**Background**
A plant-hire group rents lifting and moving gear to riggers who place machine tools and generators in factory halls. Its crews now pull heavy machines with winches and steer them by drawbar. The group wants a radio-controlled, battery-driven machinery skate that carries one of a machine's three support points and tows the other two on the group's passive rollers. It would take 300 a year.

**Goals**
- Carry 12.5 t, and move a 25 t machine on a level concrete floor.
- Travel at 6 to 10 m/min under full load.
- Change direction on the spot under full load on dry concrete (friction 0.7), without turning the machine.
- Drive for one hour at full load on a charge.
- Unloaded, cross a 1:10 ramp.
- Stop and hold when a button on the skate or the handset is pressed, or when the signal is lost.
- Let a depot fitter replace worn running gear with hand tools, without welding or machining.

**Constraints**
- At most 900 mm long and 750 mm wide with everything folded down.
- The machine must rest 200 to 250 mm above the floor, the range to which the passive rollers can be packed.
- At most 200 kg, so that four people can lift it.
- Machines rest on it through flat bases at least 300 mm square.
- 48 V supply and 3 kW of rated drive power, to suit the group's chargers (54.6 V, 10 A). It must work with the group's 433 MHz handsets.
- Indoor floors with grit, swarf and oil.
- Purchase price about 12,000 euros.
- The maker is a steel fabricator with its own turning and gear shop. It can machine a welded frame only from the side that faces up, so it can't bore one in line from the side. It moulds plastics but can't hot-cast them.

## Design

**What the floor and the turn demand**

12.5 t is 122.6 kN. On four wheels that is 31 kN each. On two wheels the peak tread pressure would rise about 1.6 times, so I take four.

Rolling 25 t at 2 to 3% resistance needs 4.9 to 7.4 kN. The turn on the spot is harder. Steered wheels would avoid scrubbing, but they need extra actuators and pivots, which would add to the price. I steer by driving the two sides at different speeds.

The wheels stand 250 to each side of the centre and 84 ahead of and behind it. At a friction of 0.7 each side needs 0.7 × 61.3 kN × 84/250 × 0.0675 m = 973 N m, plus 83 N m of rolling: 1,056 N m.

**Two motors, and how much ratio**

The 3 kW become two 1,500 W brushless motors at 3,000 rpm, 4.8 N m each. A 90:1 planetary gearbox and a 32:18 gear pair make 160:1. At 82% efficiency a side gives 626 N m rated and 1,252 peak. The rated pull is 2 × 626/0.0675 = 18.5 kN, and the speed is 18.75 rpm × 0.424 m = 8 m/min.

The turn takes 84% of the drive's peak and, at 639 N m, 80% of the gearbox's 800 N m. That is a short duty, three to four seconds for a quarter turn. A 120:1 gearbox would fall just short of 6 m/min, and the same 800 N m would cap the wheel torque near 1,320 N m, so little is gained.

**A short wheelbase under a free turntable**

Axles at ±105 would stand right under the load bars when these lie across the skate, but the turn would then need 1,299 N m, more than the drive has. They stay at ±84, which leaves 33 between wheels of 135 diameter.

The machine must not turn with the chassis, so it stands on a free disc. A plain bearing ring of the same size, at a friction of 0.1, would resist with 0.1 × 122.6 × 0.129 = 1.6 kN m. That adds 213 N m a side and stalls the turn. I buy a crossed roller slewing ring, 220 × 295 × 26. It is rated for 370 kN, and for 22 kN m of tilt against 12.9 kN m with all the load on one bar.

Two S355 bars, 210 apart, carry the machine 225 above the floor. The raceway, 258 across, passes under them near their ends, so the load goes down into the rollers and not into the middle of the disc.

**Fitting the drives into 750**

A gearmotor with its brake is 268 long, and the gear plates stand 274 apart. Two in line would make the body 882 wide. I lay one across the front and one across the rear, each reaching almost to the opposite gear plate.

Each pinion drives the nearer axle gear, and an idler passes half the torque to the other. A chain would see 626/0.048 = 13 kN and need retensioning. The module 3 gears run in grease in a closed case. They are hobbed and case-hardened 16MnCr5. The pinion has a bearing on each side and a splined bore, so the gearbox passes torque only.

**A frame that can't be bored from the side**

The bores that set the gears' centres lie in one 15 thick steel gear plate per side, finished in one set-up, and the gear cover is located from it. Each drive is a bench-built unit. The welded frame needs only eight seats for both drives: four spot faces under the roof and the crowns of four slots in the side plates. All are milled with the frame upside down. Shims of 1 to 4 fill the gap to the unmachined web, and eight M10 screws hold each drive.

The fixed 40 axles are of 42CrMo4. Held only at the gear plate, an axle would carry 30.7 kN × 98 = 3.0 kN m, or 480 MPa. A housing in the side plate props the outer end, and about 100 MPa remains at the outer bearing, or some 150 with the side force of a turn.

The frame is plate, S690QL in the ribs and S355 elsewhere, cut and welded: a 12 roof, two 20 ribs from side to side, 12 sides and 10 ends. At 300 a year this needs no patterns, which serves the price. The gear covers are milled from aluminium, about 2.5 kg each where steel would be 7.

**Treads at their limit**

The treads are moulded TPU, 9 thick, on grooved steel cores, and are turned true afterwards. I estimate 0.7 of squeeze. The contact is then about 19 × 88, which gives 18 MPa mean and 27 peak. That is high for such a wheel. It wants a level floor, and a load should not stay parked. How long one may stand is open until the TPU's creep at this pressure is worked out; it may take a harder grade or wider wheels.

**The battery box ahead**

The motors fill the chassis, so battery and electrics go into a folded stainless box in front. If the box were fixed rigidly, a chassis leaning 8° onto its skids under an off-centre load would press it into the floor: (458 − 84) × tan 8° = 53, against 42 of clearance. So the box rides on two casters and hinges on two pins, 13.3° up and 3.8° down. A full lean needs 13 to 14°, so the hinge may reach its stop before the skids land, and the casters then take load that they aren't made for. The upper heels of the box lugs must be cut back until the hinge rises about 15°.

The pack is 48 V, 40 Ah, with a 100 A fuse, breaker, contactor and a two-channel driver. Stop button and receiver relay lie in series and feed the contactor and the driver's enable without software. Spring brakes close when power goes.

Each motor has one 13 mm cable. It runs under the ribs, through a grommet and into a keyed socket on the box. The right one is clipped under the rear rib to keep its loop off the floor.

**Building it and taking it apart**

The frame is welded, machined and painted, and gets its slewing ring and disc. The drives are set and greased on the bench, then lifted in from below and screwed to web and side plates. The box is wired separately, plugged in and pinned on.

For service the skate is raised and a drive comes out downward after its plug, eight M10 screws and four housing bolts. The shims stay on the web. Wheel cores have puller threads.

**Check against the brief**

- 12.5 t and 25 t: with the load on both bars the slewing ring takes 122.6 of its 370 kN, and the pull is 18.5 kN against 7.4. With all of it on one bar the ring reaches 122.6/370 + 12.9/22 = 0.92, so its maker's curve for combined load must be checked. Treads, wheel bearings and frame strength are to be tested. I estimate up to 310 MPa at the ribs' radii at rated load, and up to 360 in a stalled turn, just over the 345 yield of S355. So the ribs are of S690QL, whose 690 leaves a factor of 2.2 at rated load and 1.9 in the stall; it costs more and is welded with preheat. With all the load on one bar along the skate, one side carries 71% of it and the factors fall to 1.6 and 1.35.
- Speed: met, 8 m/min.
- Turn on the spot at 0.7: met on torque, at 84% of peak. Above about 0.84 it can't spin at full load and must take a wide curve. Gear flanks see an estimated 2,200 MPa in this turn, against an endurance limit of about 1,500 for case-hardened steel. Their life in turns must be worked out, and the gears widened if it is too short, then tested.
- One hour: met by calculation. 7.4 kN × 0.1325 m/s, over 0.82 and an assumed 0.85 for motor and driver, is 1.4 kW from 1.92 kWh.
- 1:10 ramp: met. The casters need to rise 41 and can rise 55. The skids clear it: their tips are 14 high where it has risen 10.6, and its crest rises 4 under the gear plates' 9.
- Stops: provided, with the handset's stop and signal loss acting through the receiver's relay; to be tested. The brakes' holding torque has yet to be specified.
- Depot repair: met if a whole drive is exchanged. A single wheel sits 0.07 tight on its hub and needs a puller and a press, which is no hand tool. The group must say whether it will stock whole drives; if not, the wheel needs a looser fit.
- Size: met, 790 × 670.
- Load height: met, 225.
- Mass: met, at 182 kg by adding up the pieces. Weld metal, grease and cables come on top and would have to weigh 18 kg to reach the limit. The first one must be weighed.
- 300 square bases: met, as the bars span 230 × 204. A load on one bar only, outside the axles, leans the skate onto its skids and may overload the casters. A flat base across both can't do so: they bear out to at least 98 from the middle at every angle of the disc, past the axles at 84, so a tipping skate lifts its far bar against the base. The information plates tell the crew to set every base on both bars.
- 48 V, 3 kW and chargers: met, with 2 × 1,500 W, 13 cells × 4.2 = 54.6 V and a 15 A socket for the 10 A. Handsets: the receiver works at 433 MHz; pairing is to be tested.
- Grit and oil: gears and turntable are sealed. The box is fan-cooled, and through an open fan hole and slots swarf would reach the 48 V terminals, so a stainless mesh with openings of 0.25 lies behind both. It is brushed clean from outside. The sheet beside each caster bay reaches the bay's roof and its end walls, where a smaller one would leave gaps of up to 10. Sealant fills the openings left at its lower corners, 4 wide at most, and the bend reliefs. Finer dust still gets in, and the mesh leaves only 37% of the slots free, so dust and cooling are to be tested. The gear plates clear the floor by only 9, so it must be swept; the group has to be asked if its crews can.
- Price: not costed, which must be done against the 12,000 euros before release. Two catalogue gearmotors, no steering gear and a cut-and-welded frame serve it.

design.py (build123d, millimetres) builds the pieces and their assembly, and ends with product, the parts list, where each made piece names the folder of its shop programs. Its other words: bodies: what moves as one, the first standing still; joins: how the copies of a body hold; joints: a tree, each at 0 in the pose drawn; stops: copies that meet at the end of a range; couples: gears, screws, belts and cables; rolls: how it runs on the floor; cables: drawn only; order: each copy with the way it comes from, and how far; show: about six seconds of the product at work; along: threaded on before the wire is fixed; carries: the load of its use; yearly: how many are made in a year; spec: the ratings, loads, sizes and flows of such a product; drives: what moves each axis; tools: tool points with their payload. Part 1 of 3:

FILE: design.py
"""Radio-controlled machinery moving skate: 12.5 t on the turntable, two 1,500 W drives, battery box on casters."""
from math import acos, asin, atan2, cos, degrees, hypot, pi, radians, sin, tan

from build123d import *


# ---- Chassis. The origin is on the floor under the turntable; the box end (-y) is the front.
HALF_W, HALF_L, FRAME_TOP = 310, 240, 163
PLATE, END_PLATE = 12, 10
END_BOTTOM, SIDE_BOTTOM, SIDE_RISE_Y = 76, 42, 185
WEB_X, WEB_Y, WEB_BOTTOM = 123, 94, 15  # WEB_X is the inner face of a web
SHIM_T, SHIM_W, SHIM_PITCH = 2, 20, 30  # between web and gear plate; graded from 1 to 4 in steps of 0.1
SEAT_D, SEAT_SUNK, SEAT_PITCH, SEAT_CUTS, SEAT_PAST = 18, 1.5, 5, 7, 0.7  # spot faces in the roof, on which a gear plate's ears bear; they stop short of the web
RIB_Y, RIB_T, RIB_BOTTOM, RIB_OVER_CASE, RIB_OVER_WHEEL, RIB_STEP_X = 30, 20, 80, 110, 122, 202
RIB_R = 18  # blends a rib's deep middle into its arms, where it is bent most
TAB_X, TAB_L, TAB_PLAY, BEAD = 235, 40, 1, 11  # the ribs' tabs in the roof, and the room that a fillet weld takes
DECK_W, DECK_CORNER, DECK_EDGE = 356, 6, 2
DECK_TOP = FRAME_TOP + PLATE
SIDE_X, END_Y, ROOF_Z = HALF_W - PLATE, HALF_L - END_PLATE, FRAME_TOP - PLATE
WINDOW_Y, WINDOW_RIM, WINDOW_R, MOTOR_WINDOW_X, BAY_WINDOW_X, ROOF_RING_R, HOLD_DOWN_X = 95, 17, 18, 120, 170, 168, 275  # in the roof
COVER_T, COVER_GAP, COVER_SCREW_X = 1.5, 0.5, 240
LEAD = 0.5  # lead-in chamfer of bores and spigots
CABLE_X, CABLE_Z, CABLE_D, GROMMET_D, GROMMET_Z = (-108, -158), 114, 13, 36, 112  # ways of the motor cables
P_CLIP_W, P_CLIP_R, P_CLIP_REACH, P_CLIP_TAB = 12, 8.5, 20, 1.6  # holds the right motor cable's loop under the rear rib; its long tab leaves room for a driver

# ---- Handles
HANDLE_Y, HANDLE_L, HANDLE_H, HANDLE_R, HANDLE_D, HANDLE_SEAM = 102, 172, 70, 30, 14, 0.5
STAPLE_D, STAPLE_R, STAPLE_LEG, STAPLE_Z, STAPLE_PITCH, STAPLE_HOLE = 10, 15, 17, 136, 74, 10.2
HANDLE_X, HANDLE_Z, HANDLE_SLACK = 317.5, 134.5, 13.5

# ---- Wheels and gears
WHEEL_D, WHEEL_W, WHEEL_X, TREAD_T, TREAD_EDGE = 135, 90, 205, 9, 1  # WHEEL_X is the inner face of a tread
ANCHORS, ANCHOR_PITCH, ANCHOR_W, ANCHOR_DEPTH = 5, 16, 6, 1.5  # ring grooves that lock the tread on its core
PULLER_R, PULLERS, RECESS_D, RECESS_DEPTH = 46, 6, 100, 9  # the recess in a wheel's outer face takes its retaining ring
AXLE_Z = WHEEL_D / 2
MODULE, PRESSURE, BACKLASH, SHIFT = 3, 20, 0.12, 0.3  # pinion and idler are shifted out by as much as the axle gears are shifted in
GEAR_TEETH, PINION_TEETH, IDLER_TEETH = 32, 18, 24
GEAR_W, PINION_W, IDLER_W = 32, 32.5, 32.5
PINION_HELIX = 0.15  # right-handed lead correction: the teeth bear evenly when the load has tilted the axle
GEAR_TIP, PINION_TIP, IDLER_TIP = (MODULE * (teeth + 2 + 2 * shift) for teeth, shift in ((GEAR_TEETH, -SHIFT), (PINION_TEETH, SHIFT), (IDLER_TEETH, SHIFT)))
AXLE_Y = MODULE * (GEAR_TEETH + IDLER_TEETH) / 2
PINION_REACH, PINION_RISE = MODULE * (GEAR_TEETH + PINION_TEETH) / 2, 15
MOTOR_Y = -AXLE_Y - PINION_REACH * cos(radians(PINION_RISE))
MOTOR_Z = AXLE_Z + PINION_REACH * sin(radians(PINION_RISE))
SLIP, PRESS, WHEEL_PRESS, SPIGOT_PLAY = 0.03, 0.03, 0.07, 0.1  # fits on the diameter

# ---- Gear case: a steel plate and an aluminium cover, filled with grease
CASE_X, CASE_PLATE, CASE_ROOM, CASE_LID, TIP_ROOM, CASE_WALL = WEB_X + PLATE + SHIM_T, 15, 36, 15, 1.2, 6.2
CASE_TOP, CASE_END, CASE_CORNER, EAR_L = 126, 58, 16, 24  # over the gears, round the pinion; the plate's ears bear under the roof
CASE_R = round(GEAR_TIP / 2 + TIP_ROOM + CASE_WALL, 1)  # round an axle
KEEL, KEEL_Y, SKID_Y, SKID_Z, SKID_H = 9, 135, 190, 14, 30  # the plate's lower edge stands proud of the cover and runs out into a skid at each end
NOTCH_W, NOTCH_Z, NOTCH_R = 34, 107, 9.5  # where a rib crosses the case
ROOM_X = CASE_X + CASE_PLATE
LIP_T, LIP_BORE, CUP_PRESS = 1, 42, 0.04  # the cover's lip keeps the pinion's closed cup off the wheel; the cup's seat is R6, as light metal asks
GEAR_X, PINION_X, IDLER_X = (ROOM_X + (CASE_ROOM - width) / 2 for width in (GEAR_W, PINION_W + LIP_T, IDLER_W))
AXLE_D, AXLE_SEAT_D, AXLE_HEAD_D, AXLE_HEAD_T, AXLE_SUNK, AXLE_END_D = 40, 42, 50, 4, 0.5, 32
BEARING_D, BEARING_W, CUP_W, SUPPORT_T = 68, 19, 14.5, 2.5  # 32008 X
AXLE_NUT_D, AXLE_NUT_H, AXLE_PITCH = 56, 11, 1.5
HUB_D, HUB_BORE, HUB_END, NOSE_BORE = 80, 61, 283, 69  # the outer bearing ends at HUB_END; the hub's nose runs on past it
CLIP_T, CLIP_W, CLIP_LUG, CLIP_GROOVE_D, CLIP_GROOVE_W, CLIP_COLLAR = 2.5, 7.4, 8.6, 76.5, 2.65, 5.35  # DIN 471: the groove bears 71 kN, the ring 128
CLIP_X = WHEEL_X + WHEEL_W - RECESS_DEPTH
SEAL_BORE, SEAL_D, SEAL_W = 85, 100, 9
KEY_W, KEY_H, KEY_L, KEY_SUNK, KEYWAY_TOP, KEY_X = 14, 9, 50, 5.5, 43.8, 235  # DIN 6885
JOURNAL_D, DRAWN_CUP_D, DRAWN_CUP_W, CUP_END, CUP_END_GAP = 40, 47, 16, 2.7, 0.5  # HK 4016 and BK 4016, whose ribbed end the pinion clears
NEEDLE_BORE, NEEDLE_D, NEEDLE_W = 40, 50, 30  # NK 40/30
IDLER_NOSE_D, IDLER_SUNK, THRUST_D, THRUST_T = 36, 12, 60, 1.5
DOWEL_D, DOWEL_L, END_SCREW_R, END_SCREW_SUNK = 10, 24, 47, 13
SPIGOT_D, FLANGE_T, HOUSING_DEPTH, END_FLOAT = 46, 10, 18, 2  # outer housings
EAR_R, EAR_Y, EAR_UP, SLOT_LEAD, SLOT_PLAY = 10, 45, 17, 3, 0.2
SPIGOT_FLAT, SLOT_R = 20, 4  # the flat on a spigot, above the axle, bears in the crown of its slot
OVAL_R = EAR_UP + EAR_R

# ---- Gearmotor, frame size 120
FRAME, FRAME_PCD, PILOT_D, PILOT_BORE, PILOT_H = 120, 100, 80, 66, 3
GEARBOX_L, MOTOR_L, BRAKE_L, BRAKE_D, OUTLET, OUTLET_DROP = 108, 126, 34, 90, 123, 27
SPLINES, SHAFT_D, SPLINE_D, SPLINE_W, SPLINE_PLAY, SHAFT_L = 6, 26, 32, 6, 0.2, 50  # ISO 14
SOCKET_D, SOCKET_L, SOCKET_THREAD, SOCKET_NECK, SOCKET_BACK, PLUG_L, ELBOW_H, ELBOW_L = 18, 14, 22, 5, 10, 34, 26, 20
GEARBOX_RATIO, MOTOR_WATTS, MOTOR_RPM, EFFICIENCY = 90, 1500, 3000, 0.82  # 0.88 in the planetary stages, 0.93 in the spur gears

# ---- Turntable
DISC_D, DISC_T, DISC_Z, DISC_EDGE, DISC_TURN = 320, 20, 177, 2, -4.5
GROOVE_FIRST, GROOVE_PITCH, GROOVES, GROOVE_DEPTH = 22, 9, 15, 1
BAR_L, BAR_W, BAR_H, BAR_X, BAR_END, BAR_EDGE, BAR_SCREW_Y = 204, 20, 28, 105, 4, 1.5, 88
RING_BORE, RING_D, RING_H, RING_OFFSET, RACE_D = 220, 295, 26, 1, 258  # slewing ring; its rollers run under the load bars, near their ends
INNER_PCD, OUTER_PCD, RING_SCREWS, RING_COUNTERBORE = 235, 280, 12, 6.5
RING_SUNK, RING_ROOM, ROOF_HOLE = 3, 297, 260
RING_Z = FRAME_TOP - RING_SUNK
DISC_SUNK = RING_Z + RING_H - DISC_Z
FELT_BORE, FELT_D, FELT_T = 300, 316, 2.5

# ---- Box. Its own origin is the middle of the tray's lower rear edge.
BOX_Y, BOX_Z = -272, 42
TRAY_T, TRAY_X, RIM, FRONT_Y, FRONT_TOP = 2, 307, 115, -256, 76
RAMP_Y, RAMP = -186, 14
PANEL_X, PANEL_Y, PANEL_TOP, PANEL_Z = 135, -243, 88, 51
POCKET_X, POCKET_Y, POCKET_Z = 236, -180, 32
LID_T, LID_TOP, LID_REAR, LID_CREASE, LID_FRONT, LID_KNEE, LID_HEM, LID_SIDE = 2, 121, 17, -213, -259, 80, 56, 10
NOTCH_X, NOTCH_Y, NOTCH_CORNER = 137, -247, 6
GASKET_T, GASKET_W = 6, 9
LABEL_W, LABEL_H, LABEL_T, LABEL_X, LABEL_Y = 128, 70, 0.5, 233, -22
HINGE_X, HINGE_Y, HINGE_Z, HINGE_SCREW_Z, HINGE_SCREW_PITCH = 200, 8, 106, 92, 32
RAIL_L, RAIL_W, RAIL_T, RAIL_Y = 590, 14, 8, 10
LATCH_X, LATCH_Z, LATCH_PIVOT, LATCH_W = 198, 26, 11, 26
CASTER_X, CASTER_Y, CASTER_D, CASTER_W, CASTER_TRAIL, CASTER_TURN = 274, -222, 50, 20, 17, (-5, -28)
CASTER_DROP = BOX_Z + POCKET_Z - CASTER_D / 2
COUPLING_X, COUPLING_Y, COUPLING_Z, COUPLING_HOLE = 281, 16, 70, 10.3
BOX_LUG_T, BOX_LUG_H, HEEL, TOP_HEEL, LUG_H, LUG_R, LUG_PLAY = 6, 46, 14.5, 11, 36, 12, 1
DOUBLER_W, DOUBLER_H, DOUBLER_T, LUG_TAB, LUG_TAB_PLAY = 56, 100, 4, 30, 0.3
PIN_D, PIN_R, PIN_L, PIN_DROP, PIN_X, COTTER_HOLE = 10, 15, 40, 31, 257, 2.5
COLLAR_AT = COUPLING_X + BOX_LUG_T / 2 + LUG_PLAY + END_PLATE - PIN_X
COTTER_AT = 2 * (COUPLING_X - PIN_X) - COLLAR_AT - 1.1  # just behind the inner lug
LAMP_X, BUTTON_X, DISPLAY_X, DISPLAY_W, DISPLAY_H = 97, 50, -30, 66, 36
FAN_Y, FAN_Z, FAN_W, FAN_T, FAN_PITCH, FAN_HOLE = -80, 80, 60, 15, 50, 57
BREAKER_Y, BREAKER_Z, BREAKER_L, BREAKER_W, BREAKER_DEPTH, BREAKER_NOSE = -88, 32, 80, 27, 50, 45  # DIN 43880
TERMINAL_DEPTH, CLAMP_SCREW = 30, 31
SHROUD, SHROUD_SCREW = (106, 36, 3), 47
DIN_W, DIN_H, DIN_L, DIN_SEAT, DIN_SCREW = 35, 7.5, 30, 44.5, 8  # rail TS 35 to EN 60715
BRACKET_W, BRACKET_L, BRACKET_H, BRACKET_HOLES = 26, 44, 46, (14, 34)
SOCKET_Y, SOCKET_Z, SOCKET_SCREW, EARTH_Y, EARTH_Z = -176, 60, 21, -228, 48
STOP_Y, STOP_Z, ANTENNA_Y, ANTENNA_Z = -196, 55, -25, 45
VENT_Y, VENT_Z, VENT_PITCH, VENTS, VENT_L, VENT_W = -100, 70, 10, 9, 50, 4
FILTER_T, FILTER_RIM = 0.3, 5  # mesh behind the fan's hole and the slots

# ---- Inside the box
BATTERY_X, BATTERY_Y, BATTERY = 135, -92, (285, 164, 92)
PAD, BUFFER, PAD_R, PAD_X, SQUEEZED = (80, 25, 6), (150, 40, 12), 5, 90, 2 / 3  # foam on all six sides of the pack
PAD_GAP, BUFFER_GAP = SQUEEZED * PAD[2], SQUEEZED * BUFFER[2]
BATTERY_Z = TRAY_T + PAD_GAP
STRAP_T, STRAP_W, STRAP_Y, FOOT = 2, 25, (-45, -137), 20
STRAP_SPAN, STRAP_H = BATTERY[0] + 2 * PAD_GAP, BATTERY[2] + 2 * PAD_GAP
STRAP_SCREW = STRAP_SPAN / 2 + 12.5
STOP_FOOT, STOP_H = 24, 48
DRIVER_X, DRIVER_Y, DRIVER, DRIVER_HOLES, EAR_T = -152, -108, (160, 110, 44), (146, 90), 3
DRIVER_PLUGS = ((-160, -79), (-206, -64))  # one behind the other, so that both leads bend the same way
CONTACTOR_X, CONTACTOR_Y, CONTACTOR_HOLES = -150, -27, 56
FUSE_X, FUSE_UP, FUSE_HOLES = -165, 24, 86
BLADE_X, BLADE_Y, BLADE, BLADE_HOLES = -217, -41, (26, 16, 24), 42
MOUNT_X, MOUNT_Y, MOUNT, MOUNT_HOLES, PILLAR_H = -144, -138, (212, 92, 3), (196, 64), 50
MOUNT_Z = TRAY_T + PILLAR_H
CONVERTER_X, RECEIVER_X, MODULE_SIZE, MODULE_HOLES = -68, -22, (42, 58, 22), 72
BOARD_X, BOARD, BOARD_HOLES, BOARD_RAISE = 46, (80, 80, 1.6), (72, 72), 8
BOARD_PLUGS = {"supply": (-28, 22), "radio": (-28, -2), "fan": (-28, -22), "driver": (-8, 32), "coil": (16, 32), "stop": (33, 21), "precharge": (34, -22),
               "lamp 1": (-8, -32), "lamp 2": (10, -32)}

PITCH = {3: 0.5, 4: 0.7, 5: 0.8, 6: 1, 8: 1.25, 10: 1.5}
TAP_DRILL = {4: 3.3, 5: 4.2, 6: 5, 8: 6.8, 10: 8.5}
CLEAR = {3: 3.4, 4: 4.5, 5: 5.5, 6: 6.6, 8: 9, 10: 10.5}
CLINCH_HOLE = {3: 4.2, 4: 5.4, 5: 6.4}
SUNK_HEAD = {8: 17.9, 10: 22.4}  # ISO 10642
WEB_HOLE, COUNTERBORE_M8, WASHER_M10 = 13, 14, (10.5, 20, 4)  # the web's holes leave 1.5 each way for the weldment's tolerance; thick washers keep the screws' tips off the gear cover
THREAD_DEPTH = {"cover": 11, "ring": 8, "bar": 18, "gearbox": 18, "case": 23, "puller": 12, "clip": 11}
UP = (Align.CENTER, Align.CENTER, Align.MIN)
DOWN = (Align.CENTER, Align.CENTER, Align.MAX)


def grid(dx, dy, x=0, y=0):
    """The four corners of a rectangular hole pattern."""
    return [(x + i * dx / 2, y + j * dy / 2) for i in (1, -1) for j in (1, -1)]


def circle_of(d, n, start=0):
    """n places on a pitch circle."""
    return [(d / 2 * cos(radians(start + 360 * k / n)), d / 2 * sin(radians(start + 360 * k / n))) for k in range(n)]


def ramp_z(y):
    """Height of the tray's underside on its ramp."""
    return (RAMP_Y - y) * tan(radians(RAMP))


AXLES = [(-AXLE_Y, AXLE_Z), (AXLE_Y, AXLE_Z)]
IDLER_AT, PINION_AT = (0, AXLE_Z), (MOTOR_Y, MOTOR_Z)
SHIM_PLACES = [(i * y, z, i * lean) for i in (1, -1) for y, z, lean in ((71, 116, 53), (67, 28, 0))]
MOUNT_SCREWS = [(y + j * SHIM_PITCH / 2 * cos(radians(lean)), z + j * SHIM_PITCH / 2 * sin(radians(lean))) for y, z, lean in SHIM_PLACES for j in (1, -1)]
CASE_SCREWS = [(0, 117), (33, 24), (-33, 24), (128, 112), (128, 23)]
SEAT_CENTRES = [(i * (CASE_X - SEAT_PAST + SEAT_D / 2), y + (k - (SEAT_CUTS - 1) / 2) * SEAT_PITCH) for i in (1, -1) for y, z in AXLES for k in range(SEAT_CUTS)]
NIPPLE_AT, VENT_AT = (0, 34), (0, 101)
END_SCREWS = [(MOTOR_Y, MOTOR_Z + i * END_SCREW_R) for i in (1, -1)]
DOWEL_AT = (MOTOR_Y - END_SCREW_R, MOTOR_Z)
POCKETS = [*[(at, GEAR_TIP + 2 * TIP_ROOM) for at in AXLES], (IDLER_AT, IDLER_TIP + 2 * TIP_ROOM), (PINION_AT, PINION_TIP + 2 * TIP_ROOM)]
PULLER_THREADS = circle_of(2 * PULLER_R, PULLERS, 180 / PULLERS)
ANCHOR_Z = [WHEEL_W / 2 + (k - (ANCHORS - 1) / 2) * ANCHOR_PITCH for k in range(ANCHORS)]
EARS = [(EAR_Y, EAR_UP), (-EAR_Y, EAR_UP)]
EAR_BOLTS = [(y + a, z + b) for y, z in AXLES for a, b in EARS]
GEARBOX_THREADS = circle_of(FRAME_PCD, 4, 45)
GEARBOX_BOLTS = [(MOTOR_Y + y, MOTOR_Z + z) for y, z in GEARBOX_THREADS]
STAPLES_Y = [i * HANDLE_Y + j * STAPLE_PITCH / 2 for i in (-1, 1) for j in (-1, 1)]
STAPLE_HOLES = [(y, STAPLE_Z + i * STAPLE_R) for y in STAPLES_Y for i in (1, -1)]
INNER_SCREWS, OUTER_SCREWS = circle_of(INNER_PCD, RING_SCREWS), circle_of(OUTER_PCD, RING_SCREWS, 180 / RING_SCREWS)
BAR_SCREWS = grid(2 * BAR_X, 2 * BAR_SCREW_Y)
STRAP_STUDS = [(BATTERY_X + i * STRAP_SCREW, y) for y in STRAP_Y for i in (1, -1)]
DRIVER_STUDS = grid(*DRIVER_HOLES, DRIVER_X, DRIVER_Y)
CONTACTOR_STUDS = [(CONTACTOR_X + i * CONTACTOR_HOLES / 2, CONTACTOR_Y) for i in (1, -1)]
PILLAR_STUDS = grid(*MOUNT_HOLES, MOUNT_X, MOUNT_Y)
BLADE_STUDS = [(BLADE_X + i * BLADE_HOLES / 2, BLADE_Y) for i in (1, -1)]
FLOOR_STUDS = STRAP_STUDS + DRIVER_STUDS + CONTACTOR_STUDS + BLADE_STUDS + PILLAR_STUDS
FUSE_STUDS = [(FUSE_X + i * FUSE_HOLES / 2, -FUSE_UP) for i in (1, -1)]
MODULE_SCREWS = [(x, j * MODULE_HOLES / 2) for x in (CONVERTER_X, RECEIVER_X) for j in (1, -1)]
HINGE_SCREWS = [i * HINGE_X + j * HINGE_SCREW_PITCH / 2 for i in (1, -1) for j in (1, -1)]
FAN_SCREWS = grid(FAN_PITCH, FAN_PITCH, FAN_Y, FAN_Z)
SOCKET_SCREWS = [(SOCKET_Y + i * SOCKET_SCREW, SOCKET_Z) for i in (1, -1)]
SHROUD_SCREWS = [(BREAKER_Y + i * SHROUD_SCREW, BREAKER_Z) for i in (1, -1)]
DIN_X = TRAY_T - TRAY_X + DIN_SEAT + DIN_H  # the back of the breaker's rail
BRACKET_SCREWS = [(DIN_X + STRAP_T - x, BREAKER_Y) for x in BRACKET_HOLES]
DIN_SCREWS = [(BREAKER_Y, BREAKER_Z + i * DIN_SCREW) for i in (1, -1)]
RAMP_PLANE = Plane((0, RAMP_Y, 0), x_dir=(1, 0, 0), z_dir=(0, sin(radians(RAMP)), cos(radians(RAMP))))
SLOPE = atan2(LID_TOP - LID_KNEE, LID_CREASE - LID_FRONT)


# ---------------------------------------------------------------- features
def turned(points):
    """Revolves a half section, given as (radius, z), about the z axis."""
    with BuildSketch(Plane.XZ) as section:
        Polygon(*points, align=None)
    return revolve(section.sketch, axis=Axis.Z)


def ring(bore, outside, z0, z1, lead=0.0):
    """A turned ring, with a lead-in on its four edges if one is given."""
    a, b = bore / 2, outside / 2
    if not lead:
        return turned([(a, z0), (b, z0), (b, z1), (a, z1)])
    return turned([(a, z0 + lead), (a + lead, z0), (b - lead, z0), (b, z0 + lead), (b, z1 - lead), (b - lead, z1), (a + lead, z1), (a, z1 - lead)])


def drill_depth(d, depth):
    """How far the full diameter of the tap drill goes for a blind thread."""
    return round(depth + 3 * PITCH[d])


def tapped(plane, d, depth):
    """Cuts a blind tapped hole into the face on which the plane lies."""
    r, deep = TAP_DRILL[d] / 2, drill_depth(d, depth)
    with BuildSketch(Plane(plane.origin, x_dir=plane.x_dir, z_dir=-plane.y_dir)) as section:
        Polygon((0, 0), (0, -deep - r / tan(radians(59))), (r, -deep), (r, -depth), (d / 2, -depth), (d / 2, 0), align=None)
    revolve(section.sketch, axis=Axis(plane.origin, plane.z_dir), mode=Mode.SUBTRACT)


def bored(places, d, top):
    """Cuts through bores with a lead-in at the face z = top."""
    with Locations(*[(x, y, top) for x, y in places]):
        CounterSinkHole(d / 2, d / 2 + LEAD, counter_sink_angle=90)


def rounded(corners):
    """A polygon of (x, y, radius) corners, as a sketch."""
    with BuildSketch() as outline:
        Polygon(*[corner[:2] for corner in corners], align=None)
        for x, y, radius in corners:
            if radius:
                fillet(outline.vertices().sort_by_distance((x, y, 0))[0], radius)
    return outline.sketch


def folded_section(plane, points, t):
    """Section of a sheet folded along a path. The sheet lies left of the path; the inside radius is t."""
    path = [Vector(p) for p in points]
    ways = [(b - a).normalized() for a, b in zip(path, path[1:])]
    lefts = [Vector(-w.Y, w.X) for w in ways]
    mitres = [lefts[0], *((a + b) / (1 + a.dot(b)) for a, b in zip(lefts, lefts[1:])), lefts[-1]]
    inner = [p + m * t for p, m in zip(path, mitres)]
    with BuildSketch(plane) as section:
        with BuildLine():
            Polyline(*path, *inner[::-1], close=True)
        make_face()
        for k in range(1, len(path) - 1):
            left_turn = ways[k - 1].cross(ways[k]).Z > 0
            for corner, outside in ((path[k], left_turn), (inner[k], not left_turn)):
                fillet(section.vertices().sort_by_distance(corner)[0], 2 * t if outside else t)
    return section.sketch


def flange(corner, along, out, up, span, t, outline):
    """Folds a flange by 90 degrees. corner lies where the outer faces would meet, the bend covers span, and outline is the leg as (along, up)."""
    corner, along, out, up = map(Vector, (corner, along, out, up))
    with BuildSketch(Plane(corner + along * span[0] - out * 2 * t + up * 2 * t, x_dir=out, z_dir=up.cross(out))) as bend:
        Circle(2 * t)
        Circle(t, mode=Mode.SUBTRACT)
        Rectangle(2 * t, 2 * t, align=(Align.MIN, Align.MIN), mode=Mode.INTERSECT)
    extrude(bend.sketch, span[1] - span[0], dir=along)
    with BuildSketch(Plane(corner, x_dir=along, z_dir=along.cross(up))) as leg:
        with BuildLine():
            Polyline(*outline, close=True)
        make_face()
    extrude(leg.sketch, t, dir=-out)


def leg(a, b, t, height):
    """Outline of a plain leg from a to b."""
    return [(a, 2 * t), (b, 2 * t), (b, height), (a, height)]


def gear_outline(teeth, shift):
    """Hobbed spur gear with a tooth on the x axis: involute flanks, and the roots that the hob's rounded tip leaves."""
    alpha, pitch = radians(PRESSURE), MODULE * teeth / 2
    base, tip, nose = pitch * cos(alpha), pitch + (1 + shift) * MODULE, 0.3 * MODULE
    half = (pi * MODULE / 2 - BACKLASH) / 2 + shift * MODULE * tan(alpha)
    sunk = (1.25 - shift) * MODULE - nose
    side = half + sunk * tan(alpha) + nose / cos(alpha)
    fillet_points = []
    for k in range(6):
        lean = (pi / 2 - alpha) * k / 5
        rolled = sunk * tan(lean)
        x, y = pitch - sunk - nose * cos(lean), -rolled - nose * sin(lean)
        fillet_points.append((hypot(x, y), atan2(y, x) + (side + rolled) / pitch))
    start = fillet_points[-1][0]
    radii = [start + (tip - start) * (k / 5) ** 1.5 for k in range(6)]
    flank_points = [fillet_points[-1]] + [(r, half / pitch + tan(alpha) - alpha - tan(acos(base / r)) + acos(base / r)) for r in radii[1:]]
    with BuildSketch() as gear:
        with BuildLine():
            for k in range(teeth):
                def at(r, angle, way=1):
                    return r * cos(2 * pi * k / teeth + way * angle), r * sin(2 * pi * k / teeth + way * angle)
                for way in (1, -1):
                    Spline(*[at(r, a, way) for r, a in fillet_points])
                    Spline(*[at(r, a, way) for r, a in flank_points])
                ThreePointArc(at(*flank_points[-1], -1), at(tip, 0), at(*flank_points[-1]))
                root, edge = fillet_points[0]
                ThreePointArc(at(root, edge), at(root, pi / teeth), at(root, 2 * pi / teeth - edge))
        make_face()
    return gear.sketch


def keyway(width, top, z0, z1):
    """Cuts a broached keyway on the x axis."""
    with Locations((0, 0, z0)):
        Box(top, width, z1 - z0, align=(Align.MIN, Align.CENTER, Align.MIN), mode=Mode.SUBTRACT)


# ---------------------------------------------------------------- frame
SLOT_W, SLOT_CROWN = SPIGOT_D + SLOT_PLAY, AXLE_Z + SPIGOT_FLAT


def side_outline(stock=0.0):
    """stock is left in the slots, which are milled after welding."""
    half = [(HALF_L, FRAME_TOP), (HALF_L, END_BOTTOM), (SIDE_RISE_Y, SIDE_BOTTOM)]
    with BuildSketch() as outline:
        Polygon(*[(-y, z) for y, z in half], *half[::-1], align=None)
        fillet(outline.vertices().filter_by_position(Axis.Y, 0, END_BOTTOM), 15)
        with Locations(*[(y, SLOT_CROWN - stock) for y, z in AXLES]):  # the outer housings slide up until they bear
            RectangleRounded(SLOT_W - 2 * stock, SLOT_CROWN, SLOT_R, align=(Align.CENTER, Align.MAX), mode=Mode.SUBTRACT)
        chamfer(outline.vertices().group_by(Axis.Y)[0].filter_by_position(Axis.X, -2 * AXLE_Y, 2 * AXLE_Y), SLOT_LEAD + stock)
    return outline.sketch


def make_side_plate():
    with BuildPart() as plate:
        extrude(side_outline(), PLATE)
        with Locations(*EAR_BOLTS):
            Hole(8 / 2)
        with Locations(*STAPLE_HOLES):
            Hole(STAPLE_HOLE / 2)
    return plate.part


def make_web():  # the gear case is screwed to it over shims; it lies against the roof and the ribs' shoulders and is welded from the motor side
    with BuildPart() as web:
        with BuildSketch() as outline:
            with Locations((0, (WEB_BOTTOM + ROOF_Z) / 2)):
                Rectangle(2 * WEB_Y, ROOF_Z - WEB_BOTTOM)
            fillet(outline.vertices().group_by(Axis.Y)[0], 12)
            with Locations((RIB_Y, RIB_OVER_CASE - RIB_R), (-RIB_Y, RIB_OVER_CASE - RIB_R)):
                Rectangle(RIB_T + TAB_PLAY, ROOF_Z, align=(Align.CENTER, Align.MIN), mode=Mode.SUBTRACT)
        extrude(amount=PLATE)
        with Locations(*MOUNT_SCREWS):
            Hole(WEB_HOLE / 2)
    return web.part


def make_shim():  # takes up the lean and the place of the welded web, so that the screws don't draw a drive off its seats
    with BuildPart() as shim:
        with BuildSketch():
            SlotCenterToCenter(SHIM_PITCH, SHIM_W)
            with GridLocations(SHIM_PITCH, 0, 2, 1):
                Circle(WEB_HOLE / 2, mode=Mode.SUBTRACT)
        extrude(amount=SHIM_T)
    return shim.part


def end_plate(cable_holes):
    with BuildPart() as plate:
        with BuildSketch():
            with Locations((0, (END_BOTTOM + FRAME_TOP) / 2)):
                Rectangle(2 * SIDE_X, FRAME_TOP - END_BOTTOM)
            for x in cable_holes:
                with Locations((x, GROMMET_Z)):
                    Circle(GROMMET_D / 2, mode=Mode.SUBTRACT)
        extrude(amount=END_PLATE)
        for x in (COVER_SCREW_X, -COVER_SCREW_X):
            tapped(Plane((x, FRAME_TOP, END_PLATE / 2), z_dir=(0, 1, 0)), 5, THREAD_DEPTH["cover"])
    return plate.part


def make_front_plate():
    return end_plate(CABLE_X)


def make_rear_plate():
    return end_plate(())


def make_rib():  # one beam from side plate to side plate, over the gear cases and between the wheels
    rise, tab_top = RIB_OVER_WHEEL - RIB_OVER_CASE, FRAME_TOP - 2
    half = [(WEB_X, RIB_BOTTOM, 0), (WEB_X, RIB_OVER_CASE, RIB_R), (RIB_STEP_X - rise, RIB_OVER_CASE, 10), (RIB_STEP_X, RIB_OVER_WHEEL, 10), (SIDE_X, RIB_OVER_WHEEL, 0),
            (SIDE_X, ROOF_Z, 0), (TAB_X + TAB_L / 2, ROOF_Z, 0), (TAB_X + TAB_L / 2, tab_top, 0), (TAB_X - TAB_L / 2, tab_top, 0), (TAB_X - TAB_L / 2, ROOF_Z, 0)]
    with BuildPart() as rib:
        extrude(rounded(half + [(-x, z, r) for x, z, r in half[::-1]]), RIB_T / 2, both=True)
        tapped(Plane((0, RIB_BOTTOM, 0), z_dir=(0, -1, 0)), 5, THREAD_DEPTH["clip"])
    return rib.part


def roof_blank():
    """The roof as it is cut. The deck is welded to it along the edges of its windows."""
    far, side = END_Y - WINDOW_RIM, SIDE_X - WINDOW_RIM
    with BuildSketch() as windows:
        for j in (1, -1):
            with Locations((0, j * (WINDOW_Y + far) / 2)):
                Rectangle(2 * MOTOR_WINDOW_X, far - WINDOW_Y)
        with Locations(*grid(BAY_WINDOW_X + side, WINDOW_Y + far)):
            Rectangle(side - BAY_WINDOW_X, far - WINDOW_Y)
        Circle(ROOF_RING_R, mode=Mode.SUBTRACT)
        fillet([v for v in windows.vertices() if abs(v.X) > MOTOR_WINDOW_X - 1], WINDOW_R)
    with BuildSketch() as outline:
        Rectangle(2 * SIDE_X, 2 * END_Y)
        add(windows.sketch, mode=Mode.SUBTRACT)
        Circle(ROOF_HOLE / 2, mode=Mode.SUBTRACT)
        with Locations(*grid(2 * TAB_X, 2 * RIB_Y)):
            Rectangle(TAB_L + TAB_PLAY, RIB_T + TAB_PLAY, mode=Mode.SUBTRACT)
        with Locations((HOLD_DOWN_X, 0), (-HOLD_DOWN_X, 0)):
            Circle(CLEAR[8] / 2, mode=Mode.SUBTRACT)
    return outline.sketch


def make_roof():  # ties the whole frame together under deck and covers, and seats the slewing ring and the drives
    with BuildPart() as roof:
        extrude(roof_blank(), PLATE)
        with Locations((0, 0, PLATE)):
            Cylinder((RING_D + SPIGOT_PLAY) / 2, RING_SUNK, align=DOWN, mode=Mode.SUBTRACT)
        with BuildSketch(), Locations(*SEAT_CENTRES):
            Circle(SEAT_D / 2)
        extrude(amount=SEAT_SUNK, mode=Mode.SUBTRACT)
        with Locations(*OUTER_SCREWS):
            Hole(6 / 2)
    return roof.part


def make_deck():
    with BuildPart() as deck:
        with BuildSketch():
            RectangleRounded(DECK_W, 2 * HALF_L, DECK_CORNER)
            Circle(RING_ROOM / 2, mode=Mode.SUBTRACT)
        extrude(amount=PLATE)
        fillet(deck.faces().sort_by(Axis.Z)[-1].outer_wire().edges(), DECK_EDGE)
    return deck.part


def make_chassis_lug():
    with BuildPart() as lug:
        with BuildSketch() as outline:
            Rectangle(COUPLING_Y + LUG_R, LUG_H, align=(Align.MAX, Align.CENTER))
            fillet(outline.vertices().group_by(Axis.X)[0], LUG_R)
            with Locations((-COUPLING_Y, 0)):
                Circle(COUPLING_HOLE / 2, mode=Mode.SUBTRACT)
        extrude(amount=END_PLATE / 2, both=True)
    return lug.part


def make_handle():  # a ring of rod, butt welded in the middle of its top bar
    x = HANDLE_L / 2
    with BuildPart() as handle:
        with BuildLine() as path:
            FilletPolyline((HANDLE_SEAM / 2, 0), (x, 0), (x, -HANDLE_H), (-x, -HANDLE_H), (-x, 0), (-HANDLE_SEAM / 2, 0), radius=HANDLE_R)
        with BuildSketch(Plane.YZ.offset(HANDLE_SEAM / 2)):
            Circle(HANDLE_D / 2)
        sweep(path=path.line)
    return handle.part


def make_staple():
    with BuildPart() as staple:
        with BuildLine() as path:
            Line((-STAPLE_LEG, -STAPLE_R), (0, -STAPLE_R))
            CenterArc((0, 0), STAPLE_R, -90, 180)
            Line((0, STAPLE_R), (-STAPLE_LEG, STAPLE_R))
        with BuildSketch(Plane((-STAPLE_LEG, -STAPLE_R, 0), z_dir=(1, 0, 0))):
            Circle(STAPLE_D / 2)
        sweep(path=path.line)
    return staple.part


def make_side_cover():  # the origin is on top, at the edge beside the deck
    width = HALF_W - DECK_W / 2 - COVER_GAP
    with BuildPart() as cover:
        with BuildSketch():
            Rectangle(width, 2 * HALF_L, align=(Align.MIN, Align.CENTER))
            with Locations(*[(COVER_SCREW_X - HALF_W + width, j * (END_Y + END_PLATE / 2)) for j in (1, -1)]):
                Circle(CLEAR[5] / 2, mode=Mode.SUBTRACT)
        extrude(amount=-COVER_T)
    return cover.part


# ---------------------------------------------------------------- wheels and gears
def gear_plate_outline(stock=0.0):
    """stock is left on the ears for milling. The skids reach past the disc's rim, and catch the skate if a load bears outside the axles."""
    front, rear, top, ear = MOTOR_Y - CASE_END, AXLE_Y + CASE_R + 0.5, MOTOR_Z + CASE_END, ROOF_Z + SEAT_SUNK + stock
    outer, inner = RIB_Y + RIB_T / 2 + BEAD, RIB_Y - NOTCH_W / 2
    half = [(AXLE_Y + EAR_L / 2, top, 0), (AXLE_Y + EAR_L / 2, ear, 0), (AXLE_Y - EAR_L / 2, ear, 0), (AXLE_Y - EAR_L / 2, top, 0), (outer, CASE_TOP, 6),
            (outer, NOTCH_Z, NOTCH_R), (inner, NOTCH_Z, NOTCH_R), (inner, CASE_TOP + 3, 6)]
    return rounded([(-SKID_Y, SKID_Z, 20), (-KEEL_Y, KEEL, 0), (KEEL_Y, KEEL, 0), (SKID_Y, SKID_Z, 6), (SKID_Y, SKID_H, 6), (rear, AXLE_Z, 12), (rear, CASE_TOP, 12),
                    *half, *[(-y, z, r) for y, z, r in half[::-1]], (front, top, 20), (front, SKID_H, 20)])


PILOT_GROOVE = (PILOT_BORE - 2, PILOT_D + SPIGOT_PLAY / 2, PILOT_H + 0.5)  # inside, outside, depth
PLATE_BORES = [*[(at, AXLE_SEAT_D) for at in AXLES], (IDLER_AT, IDLER_NOSE_D), (PINION_AT, DRAWN_CUP_D - PRESS), (DOWEL_AT, DOWEL_D - PRESS)]


def make_gear_plate():  # carries axles, idler, pinion and gearmotor, in bores of one set-up; z = 0 bears on the shims
    with BuildPart() as plate:
        extrude(gear_plate_outline(), CASE_PLATE)
        with Locations(Plane.YX):
            with Locations(*[(z, y) for y, z in AXLES]):
                Cylinder(AXLE_HEAD_D / 2 + 0.25, AXLE_SUNK + AXLE_HEAD_T, align=DOWN, mode=Mode.SUBTRACT)
            with Locations(*[(z, y) for y, z in CASE_SCREWS]):
                CounterSinkHole(CLEAR[8] / 2, SUNK_HEAD[8] / 2, counter_sink_angle=90)
        with BuildSketch(), Locations(PINION_AT):
            Circle(PILOT_GROOVE[1] / 2)
            Circle(PILOT_GROOVE[0] / 2, mode=Mode.SUBTRACT)
        extrude(amount=PILOT_GROOVE[2], mode=Mode.SUBTRACT)
        for at, d in PLATE_BORES:
            bored([at], d, CASE_PLATE)
        with Locations(*[(y, z, CASE_PLATE) for y, z in GEARBOX_BOLTS]):
            CounterSinkHole(CLEAR[10] / 2, SUNK_HEAD[10] / 2, counter_sink_angle=90)
        for places, d in ((MOUNT_SCREWS, 10), (END_SCREWS, 8)):
            with Locations(*places):
                Hole(d / 2)
    return plate.part


def gear_cover_outline(notched=True):
    front, rear, top, bottom = MOTOR_Y - CASE_END, AXLE_Y + CASE_R, MOTOR_Z + CASE_END, AXLE_Z - CASE_R
    outer, inner = RIB_Y + NOTCH_W / 2, RIB_Y - NOTCH_W / 2
    notches = [(outer, CASE_TOP, 4), (outer, NOTCH_Z, NOTCH_R), (inner, NOTCH_Z, NOTCH_R), (inner, CASE_TOP, 4)] if notched else []
    return rounded([(-rear, bottom, CASE_CORNER), (rear, bottom, CASE_CORNER), (rear, CASE_TOP, 12), *notches, *[(-y, z, r) for y, z, r in notches[::-1]],
                    (-110, CASE_TOP, 30), (-140, top, 20), (front, top, 30), (front, 40, 30)])


COVER_H, DOWEL_DEPTH = CASE_ROOM + CASE_LID, DOWEL_L / 2 + 2
COVER_BORES = [*[(at, SEAL_D - PRESS, SEAL_W) for at in AXLES], (IDLER_AT, NEEDLE_BORE, IDLER_SUNK), (PINION_AT, DRAWN_CUP_D - CUP_PRESS, CASE_LID - LIP_T)]  # place, size, depth in the lid


def make_gear_cover():  # located by the idler's pin and a dowel; z = 0 lies on the gear plate, with liquid gasket
    with BuildPart() as cover:
        extrude(gear_cover_outline(), COVER_H)
        for at, d in POCKETS:
            with Locations(at):
                Cylinder(d / 2, CASE_ROOM, align=UP, mode=Mode.SUBTRACT)
        for (y, z), d, depth in COVER_BORES:
            with Locations((y, z, CASE_ROOM)):
                Cylinder(d / 2, depth, align=UP, mode=Mode.SUBTRACT)
                Cone(d / 2 + LEAD, d / 2, LEAD, align=UP, mode=Mode.SUBTRACT)
        with Locations(*AXLES):
            Hole(SEAL_BORE / 2 + 0.5)
        with Locations(PINION_AT):
            Hole(LIP_BORE / 2)
        with Locations(*[(y, z, COVER_H) for y, z in END_SCREWS]):
            CounterBoreHole(CLEAR[8] / 2, COUNTERBORE_M8 / 2, END_SCREW_SUNK)
        with Locations(DOWEL_AT):
            Cylinder((DOWEL_D + SLIP) / 2, DOWEL_DEPTH, align=UP, mode=Mode.SUBTRACT)
        with Locations(NIPPLE_AT, VENT_AT):
            Hole(6 / 2)
        for y, z in CASE_SCREWS:
            tapped(Plane((y, z, 0), z_dir=(0, 0, -1)), 8, THREAD_DEPTH["case"])
    return cover.part


def oval_outline():
    """The outer housing's flange: a round body with two ears, joined by tangents, and straight on top."""
    low = degrees(atan2(EAR_UP, EAR_Y) - acos(EAR_UP / hypot(EAR_Y, EAR_UP)))
    with BuildSketch() as oval:
        with BuildLine():
            arcs = [CenterArc(EARS[0], EAR_R, low, 90 - low), CenterArc(EARS[1], EAR_R, 90, 90 - low), CenterArc((0, 0), OVAL_R, 180 - low, 180 + 2 * low)]
            for a, b in zip(arcs, arcs[1:] + arcs[:1]):
                Line(a @ 1, b @ 0)
        make_face()
    return oval.sketch


def make_outer_housing():  # props the side plate on the axle, which floats endwise in it; z = 0 bears on the plate
    spigot, bore, floor = SPIGOT_D / 2, AXLE_END_D / 2, HOUSING_DEPTH - PLATE
    with BuildPart() as housing:
        extrude(oval_outline(), FLANGE_T)
        turned([(0, 0), (0, -PLATE), (spigot - LEAD, -PLATE), (spigot, LEAD - PLATE), (spigot, 0)])
        with Locations((0, SPIGOT_FLAT)):
            Box(SPIGOT_D, SPIGOT_D, PLATE, align=(Align.CENTER, Align.MIN, Align.MAX), mode=Mode.SUBTRACT)
        with Locations(Plane((0, 0, -PLATE), z_dir=(0, 0, -1))):
            CounterSinkHole(bore, bore + LEAD, PLATE + floor, counter_sink_angle=90)
        with Locations(*EARS):
            Hole(CLEAR[8] / 2)
    return housing.part


AXLE_X = CASE_X + AXLE_SUNK
AXLE_STEPS = tuple(x - AXLE_X for x in (ROOM_X - 0.5, HUB_END - 4, HUB_END + AXLE_NUT_H + 2, SIDE_X + HOUSING_DEPTH - END_FLOAT))  # where seat, body, thread and pin end


def make_axle():  # stands still, pressed into the gear plate
    head, seat, body, pin, (a, b, c, end) = AXLE_HEAD_D / 2, (AXLE_SEAT_D + PRESS) / 2, (AXLE_D - SLIP) / 2, (AXLE_END_D - SPIGOT_PLAY / 2) / 2, AXLE_STEPS
    with BuildPart() as axle:
        turned([(0, 0), (head, 0), (head, AXLE_HEAD_T), (seat, AXLE_HEAD_T), (seat, a - 1), (body, a), (body, c - 1), (body - 1, c),
                (pin, c), (pin, end - 1), (pin - 1, end), (0, end)])
    return axle.part


def rim_section():
    """The grooved face between core and tread, as (radius, z) from the gear side outward."""
    rim, floor = WHEEL_D / 2 - TREAD_T, WHEEL_D / 2 - TREAD_T - ANCHOR_DEPTH
    grooves = [p for z in ANCHOR_Z for p in ((rim, z - ANCHOR_W / 2), (floor, z - ANCHOR_W / 2), (floor, z + ANCHOR_W / 2), (rim, z + ANCHOR_W / 2))]
    return [(rim, 0), *grooves, (rim, WHEEL_W)]


def make_wheel_core():  # its rim is knurled between the grooves, blasted and primed
    bore, recess, floor = HUB_D / 2, RECESS_D / 2, WHEEL_W - RECESS_DEPTH
    with BuildPart() as core:
        turned([(bore, LEAD), (bore + LEAD, 0), *rim_section(), (recess + LEAD, WHEEL_W), (recess, WHEEL_W - LEAD), (recess, floor), (bore, floor)])
        keyway(KEY_W, KEYWAY_TOP, 0, floor)
        for x, y in PULLER_THREADS:
            tapped(Plane((x, y, floor)), 6, THREAD_DEPTH["puller"])
    return core.part


def make_tread():
    outer = WHEEL_D / 2
    with BuildPart() as tread:
        turned([*rim_section()[::-1], (outer - TREAD_EDGE, 0), (outer, TREAD_EDGE), (outer, WHEEL_W - TREAD_EDGE), (outer - TREAD_EDGE, WHEEL_W)])
    return tread.part


def bore_out(points):
    """Cuts a turned bore, given as (radius, z) from one end to the other."""
    with BuildSketch(Plane.XZ) as section:
        Polygon((0, points[0][1]), *points, (0, points[-1][1]), align=None)
    revolve(section.sketch, axis=Axis.Z, mode=Mode.SUBTRACT)


# The inner cup's shoulder, the wheel's shoulder, the outer cup's shoulder, the mouth of its seat, the ring's groove and the end.
HUB_STEPS = tuple(x - GEAR_X for x in (ROOM_X + SUPPORT_T + BEARING_W, WHEEL_X, HUB_END - BEARING_W, HUB_END, CLIP_X, CLIP_X + CLIP_GROOVE_W + CLIP_COLLAR))


def make_axle_gear():  # one piece with the hub that holds both bearings and carries the wheel between a shoulder and a retaining ring
    land, hub, seat, bore, nose = SEAL_BORE / 2, (HUB_D + WHEEL_PRESS) / 2, (BEARING_D - PRESS) / 2, HUB_BORE / 2, NOSE_BORE / 2
    a, b, c, mouth, groove, end = HUB_STEPS
    with BuildPart() as gear:
        extrude(gear_outline(GEAR_TEETH, -SHIFT), GEAR_W)
        turned([(0, GEAR_W), (land, GEAR_W), (land, b - LEAD), (land - LEAD, b), (hub, b), (hub, groove), (CLIP_GROOVE_D / 2, groove),
                (CLIP_GROOVE_D / 2, groove + CLIP_GROOVE_W), (hub, groove + CLIP_GROOVE_W), (hub, end - 1), (hub - 1, end), (0, end)])
        bore_out([(seat + LEAD, 0), (seat, LEAD), (seat, a), (bore, a), (bore, c), (seat, c), (seat, mouth - LEAD), (nose, mouth), (nose, end)])
        with BuildSketch(Plane.YZ.offset(HUB_D / 2 - KEY_SUNK)):
            with Locations((0, KEY_X - GEAR_X)):
                SlotOverall(KEY_L, KEY_W, rotation=90)
        extrude(amount=KEY_H, mode=Mode.SUBTRACT)
    return gear.part


PINION_ENDS = (CASE_X + 1 - PINION_X, ROOM_X + COVER_H - LIP_T - CUP_END - CUP_END_GAP - PINION_X)


def make_pinion():  # runs in a bearing on each side, so that the gearbox's splines pass torque only
    journal, bore, (a, b) = (JOURNAL_D - SLIP) / 2, (SHAFT_D + SPLINE_PLAY) / 2, PINION_ENDS
    teeth, twist = gear_outline(PINION_TEETH, SHIFT), degrees(PINION_W * tan(radians(PINION_HELIX)) / (MODULE * PINION_TEETH / 2))
    with BuildPart() as pinion:
        for z, turn in ((0, -twist / 2), (PINION_W, twist / 2)):
            with BuildSketch(Plane.XY.offset(z)):
                add(teeth, rotation=turn)
        loft(ruled=True)
        turned([(0, a), (journal - LEAD, a), (journal, a + LEAD), (journal, b - LEAD), (journal - LEAD, b), (0, b)])
        bore_out([(bore + LEAD, a), (bore, a + LEAD), (bore, b)])
        with PolarLocations(0, SPLINES):
            keyway(SPLINE_W, (SPLINE_D + SPLINE_PLAY) / 2, a, b)
    return pinion.part


def make_idler():
    bore = (NEEDLE_D - PRESS) / 2
    with BuildPart() as idler:
        extrude(gear_outline(IDLER_TEETH, SHIFT), IDLER_W)
        bore_out([(bore + LEAD, 0), (bore, LEAD), (bore, IDLER_W - LEAD), (bore + LEAD, IDLER_W)])
    return idler.part


IDLER_PIN_ENDS, IDLER_PIN_BORE = (1 - CASE_PLATE, CASE_ROOM + IDLER_SUNK - 1), 20


def make_idler_pin():  # z = 0 bears on the gear plate; the far end lies in the cover
    nose, journal, (a, b) = (IDLER_NOSE_D + PRESS) / 2, (NEEDLE_BORE - SLIP) / 2, IDLER_PIN_ENDS
    with BuildPart() as pin:
        turned([(IDLER_PIN_BORE / 2, a), (nose - LEAD, a), (nose, a + LEAD), (nose, 0), (journal, 0), (journal, b - LEAD), (journal - LEAD, b), (IDLER_PIN_BORE / 2, b)])
    return pin.part


def make_thrust_washer():
    with BuildPart() as washer:
        ring(NEEDLE_BORE + 0.3, THRUST_D, 0, THRUST_T)
    return washer.part


# ---------------------------------------------------------------- turntable
DISC_SPIGOT = RING_BORE - SPIGOT_PLAY

def make_disc():
    r, spigot, skirt = DISC_D / 2, DISC_SPIGOT / 2, RING_ROOM / 2
    with BuildPart() as disc:
        turned([(0, 0), (spigot - LEAD, 0), (spigot, LEAD), (spigot, DISC_SUNK), (skirt, DISC_SUNK), (skirt, 0),  # room for the slewing ring
                (r - 1, 0), (r, 1), (r, DISC_T - DISC_EDGE), (r - DISC_EDGE, DISC_T), (0, DISC_T)])
        with BuildSketch(Plane.XZ):
            with Locations(*[(GROOVE_FIRST + k * GROOVE_PITCH, DISC_T) for k in range(GROOVES)]):
                RegularPolygon(GROOVE_DEPTH, 4)
        revolve(axis=Axis.Z, mode=Mode.SUBTRACT)
        with Locations(Plane.YX.offset(-DISC_SUNK)):
            with Locations(*[(y, x) for x, y in BAR_SCREWS]):
                CounterSinkHole(CLEAR[8] / 2, SUNK_HEAD[8] / 2, DISC_T, counter_sink_angle=90)
            with Locations(*[(y, x) for x, y in INNER_SCREWS]):  # flat-bottomed threads
                Cylinder(6 / 2, THREAD_DEPTH["ring"], align=DOWN, mode=Mode.SUBTRACT)
                Cylinder(TAP_DRILL[6] / 2, THREAD_DEPTH["ring"] + 1.5 * PITCH[6], align=DOWN, mode=Mode.SUBTRACT)
    return disc.part


def make_load_bar():
    with BuildPart() as bar:
        with BuildSketch(Plane.XZ):
            RectangleRounded(BAR_W, BAR_H, BAR_EDGE, align=(Align.CENTER, Align.MIN))
        extrude(amount=BAR_L / 2, both=True)
        with BuildSketch(Plane.YZ), Locations((BAR_L / 2, BAR_H), (-BAR_L / 2, BAR_H)):
            RegularPolygon(BAR_END, 4)
        extrude(amount=BAR_W, both=True, mode=Mode.SUBTRACT)
        for y in (BAR_SCREW_Y, -BAR_SCREW_Y):
            tapped(Plane((0, y, 0), z_dir=(0, 0, -1)), 8, THREAD_DEPTH["bar"])
    return bar.part


def make_felt_ring():
    with BuildPart() as felt:
        ring(FELT_BORE, FELT_D, 0, FELT_T)
    return felt.part


# ---------------------------------------------------------------- box
def make_tray():
    t, inner, side = TRAY_T, TRAY_X - 2 * TRAY_T, POCKET_X - 2 * TRAY_T
    tongue = (RAMP_Y - FRONT_Y - t) / cos(radians(RAMP))  # length of the ramp beside the panel
    knee = (RAMP_Y - PANEL_Y) / cos(radians(RAMP))
    wall = [(0, 2 * t + 2), (-2 * t - 2, 2 * t + 2), (-2 * t - 2, 2 * t), (POCKET_Y, 2 * t), (POCKET_Y, POCKET_Z), (FRONT_Y + t, POCKET_Z),
            (FRONT_Y + t, FRONT_TOP), (LID_CREASE + 2, RIM), (0, RIM)]
    with BuildPart() as tray:
        # Floor, ramp and panel.
        path = [(PANEL_Y, PANEL_TOP), (PANEL_Y, ramp_z(PANEL_Y)), (RAMP_Y, 0), (POCKET_Y, 0)]
        extrude(folded_section(Plane.YZ, path, t), PANEL_X + t, both=True)
        path = [(FRONT_Y + t, ramp_z(FRONT_Y + t)), (RAMP_Y, 0), (POCKET_Y, 0)]
        for x in (PANEL_X + t, -side):
            extrude(folded_section(Plane.YZ.offset(x), path, t), side - PANEL_X - t, dir=(1, 0, 0))
        with BuildSketch():
            with Locations((0, -2 * t)):
                Rectangle(2 * inner, -POCKET_Y - 2 * t, align=(Align.CENTER, Align.MAX))
            with Locations((inner, -2 * t), (-inner, -2 * t)):
                Rectangle(2 * t, 2 * t, mode=Mode.SUBTRACT)
            for places, d in ((FLOOR_STUDS, 5), (BRACKET_SCREWS, CLEAR[4])):
                with Locations(*places):
                    Circle(d / 2, mode=Mode.SUBTRACT)
        extrude(amount=t)
        with BuildSketch(RAMP_PLANE):
            with Locations(*[(i * (PANEL_X + t + 1), -knee) for i in (1, -1)]):
                SlotOverall(16, 2, rotation=90)  # bend reliefs
            with Locations(*[(i * (PANEL_X + t + 1), -knee - 10) for i in (1, -1)]):
                Rectangle(2, 20)
            with Locations(*FUSE_STUDS):
                Circle(5 / 2)
        extrude(amount=t, mode=Mode.SUBTRACT)
        # Rear wall, end walls and the inner walls of the caster pockets.
        a, b = inner - t, TRAY_X - t - 0.3
        flange((0, 0, 0), (1, 0, 0), (0, 1, 0), (0, 0, 1), (-a, a), t,
               [(-a, 2 * t), (a, 2 * t), (a, 2 * t + 2), (b, 2 * t + 2), (b, RIM), (-b, RIM), (-b, 2 * t + 2), (-a, 2 * t + 2)])
        for i in (1, -1):
            flange((i * TRAY_X, 0, 0), (0, 1, 0), (i, 0, 0), (0, 0, 1), (POCKET_Y, -2 * t - 2), t, wall)
            # The pocket's inner wall meets the corner's shelf, front and rear wall; sealant fills what stays open under its ends.
            ends, top, lean = (POCKET_Y - RAMP_Y, FRONT_Y - RAMP_Y), POCKET_Z + t, radians(RAMP)
            low = [((y - 2 * t * sin(lean)) / cos(lean), 2 * t) for y in ends]
            high = [(y * cos(lean) - top * sin(lean), y * sin(lean) + top * cos(lean)) for y in ends[::-1]]
            flange((i * POCKET_X, RAMP_Y, 0), RAMP_PLANE.y_dir, (i, 0, 0), RAMP_PLANE.z_dir, (3 - tongue, -4), t, low + high)
        # Panel: lamps, display and power button.
        with BuildSketch(Plane.XZ.offset(-PANEL_Y)):
            with Locations((LAMP_X, PANEL_Z), (-LAMP_X, PANEL_Z)):
                Circle(CLEAR[10] / 2)
            with Locations((BUTTON_X, PANEL_Z)):
                Circle(19.4 / 2)
            with Locations((DISPLAY_X, PANEL_Z)):
                Rectangle(DISPLAY_W + 0.4, DISPLAY_H + 0.4)
        extrude(amount=-t, mode=Mode.SUBTRACT)
        # Left end: fan, breaker, charging socket and earth screw.
        with BuildSketch(Plane.YZ.offset(-TRAY_X)):
            with Locations((FAN_Y, FAN_Z)):
                Circle(FAN_HOLE / 2)
            with Locations(*FAN_SCREWS, (EARTH_Y, EARTH_Z)):
                Circle(CLEAR[4] / 2)
            with Locations(*SHROUD_SCREWS, *SOCKET_SCREWS):
                Circle(CLINCH_HOLE[4] / 2)
            with Locations((BREAKER_Y, BREAKER_Z)):
                Rectangle(BREAKER_L + 1, BREAKER_W + 1)
            with Locations((SOCKET_Y, SOCKET_Z)):
                Circle(20.4 / 2)
        extrude(amount=t, mode=Mode.SUBTRACT)
        # Right end: air outlet, stop button and antenna
        with BuildSketch(Plane.YZ.offset(TRAY_X)):
            with Locations((VENT_Y, VENT_Z)), GridLocations(VENT_PITCH, 0, VENTS, 1):
                SlotOverall(VENT_L, VENT_W, rotation=90)
            with Locations((STOP_Y, STOP_Z)):
                Circle(22.4 / 2)
            with Locations((ANTENNA_Y, ANTENNA_Z)):
                Circle(CLEAR[6] / 2)
        extrude(amount=-t, mode=Mode.SUBTRACT)
        # Rear wall: motor sockets, hinge nuts and the lugs' tabs
        with BuildSketch(Plane.XZ):
            with Locations(*[(x, CABLE_Z - BOX_Z) for x in CABLE_X]):
                Circle((SOCKET_THREAD + 0.4) / 2)
            with Locations(*[(x, HINGE_SCREW_Z) for x in HINGE_SCREWS]):
                Circle(CLINCH_HOLE[5] / 2)
            with Locations((COUPLING_X, COUPLING_Z), (-COUPLING_X, COUPLING_Z)):
                Rectangle(BOX_LUG_T + LUG_TAB_PLAY, LUG_TAB + LUG_TAB_PLAY)
        extrude(amount=t, mode=Mode.SUBTRACT)
    return tray.part


def make_right_corner():  # front wall beside the panel, with its cheek and the caster's shelf
    t, foot, shelf = TRAY_T, ramp_z(FRONT_Y), (POCKET_X, TRAY_X - TRAY_T)
    with BuildPart() as corner:
        with BuildSketch(Plane.XZ.offset(-FRONT_Y)):
            Polygon((PANEL_X + 2 * t, foot), (POCKET_X - t, foot), (POCKET_X - t, POCKET_Z + 3 * t), (POCKET_X, POCKET_Z + 3 * t),
                    (POCKET_X, POCKET_Z + 2 * t), (shelf[1], POCKET_Z + 2 * t), (shelf[1], POCKET_Z + 3 * t), (TRAY_X, POCKET_Z + 3 * t),
                    (TRAY_X, FRONT_TOP), (PANEL_X + 2 * t, FRONT_TOP), align=None)
        extrude(amount=-t)
        flange((PANEL_X, FRONT_Y, 0), (0, 0, 1), (-1, 0, 0), (0, 1, 0), (foot, FRONT_TOP), t,
               [(foot, 2 * t), (FRONT_TOP, 2 * t), (FRONT_TOP, PANEL_Y - FRONT_Y), (foot, PANEL_Y - FRONT_Y)])
        flange((0, FRONT_Y, POCKET_Z), (1, 0, 0), (0, 0, -1), (0, 1, 0), shelf, t, leg(*shelf, t, POCKET_Y - FRONT_Y - t))
        flange((0, POCKET_Y + t, POCKET_Z + t), (1, 0, 0), (0, 1, 0), (0, 0, -1), shelf, t,
               [(shelf[0], 2 * t), (shelf[1], 2 * t), (shelf[1], POCKET_Z - t), (shelf[1] - t, POCKET_Z), (shelf[0], POCKET_Z)])
        with Locations((CASTER_X, CASTER_Y, POCKET_Z)):
            Hole(CLEAR[10] / 2, depth=t + 1)
    return corner.part


def make_left_corner():
    with BuildPart() as corner:
        add(make_right_corner())
        mirror(about=Plane.YZ, mode=Mode.REPLACE)
    return corner.part


def make_box_lug():  # its lower heel carries the box when the skate is lifted; the upper one is cut back, so that the box rides up a ramp
    h = BOX_LUG_H / 2
    with BuildPart() as lug:
        with BuildSketch():
            Polygon((0, -h), (COUPLING_Y + HEEL, -h), (COUPLING_Y + HEEL, 0), (COUPLING_Y + TOP_HEEL, h), (0, h), align=None)
            Rectangle(TRAY_T + DOUBLER_T, LUG_TAB, align=(Align.MAX, Align.CENTER))
            with Locations((COUPLING_Y, 0)):
                Circle(COUPLING_HOLE / 2, mode=Mode.SUBTRACT)
        extrude(amount=BOX_LUG_T / 2, both=True)
    return lug.part


def make_doubler():  # leads a lug's moment into floor and end wall; the origin is at the lug
    with BuildPart() as doubler:
        with BuildSketch() as outline:
            with Locations((TRAY_X - TRAY_T - COUPLING_X, 2 * TRAY_T - COUPLING_Z)):
                Rectangle(DOUBLER_W, DOUBLER_H, align=(Align.MAX, Align.MIN))
            chamfer(outline.vertices(), 4)
            Rectangle(BOX_LUG_T + LUG_TAB_PLAY, LUG_TAB + LUG_TAB_PLAY, mode=Mode.SUBTRACT)
        extrude(amount=DOUBLER_T / 2, both=True)
    return doubler.part
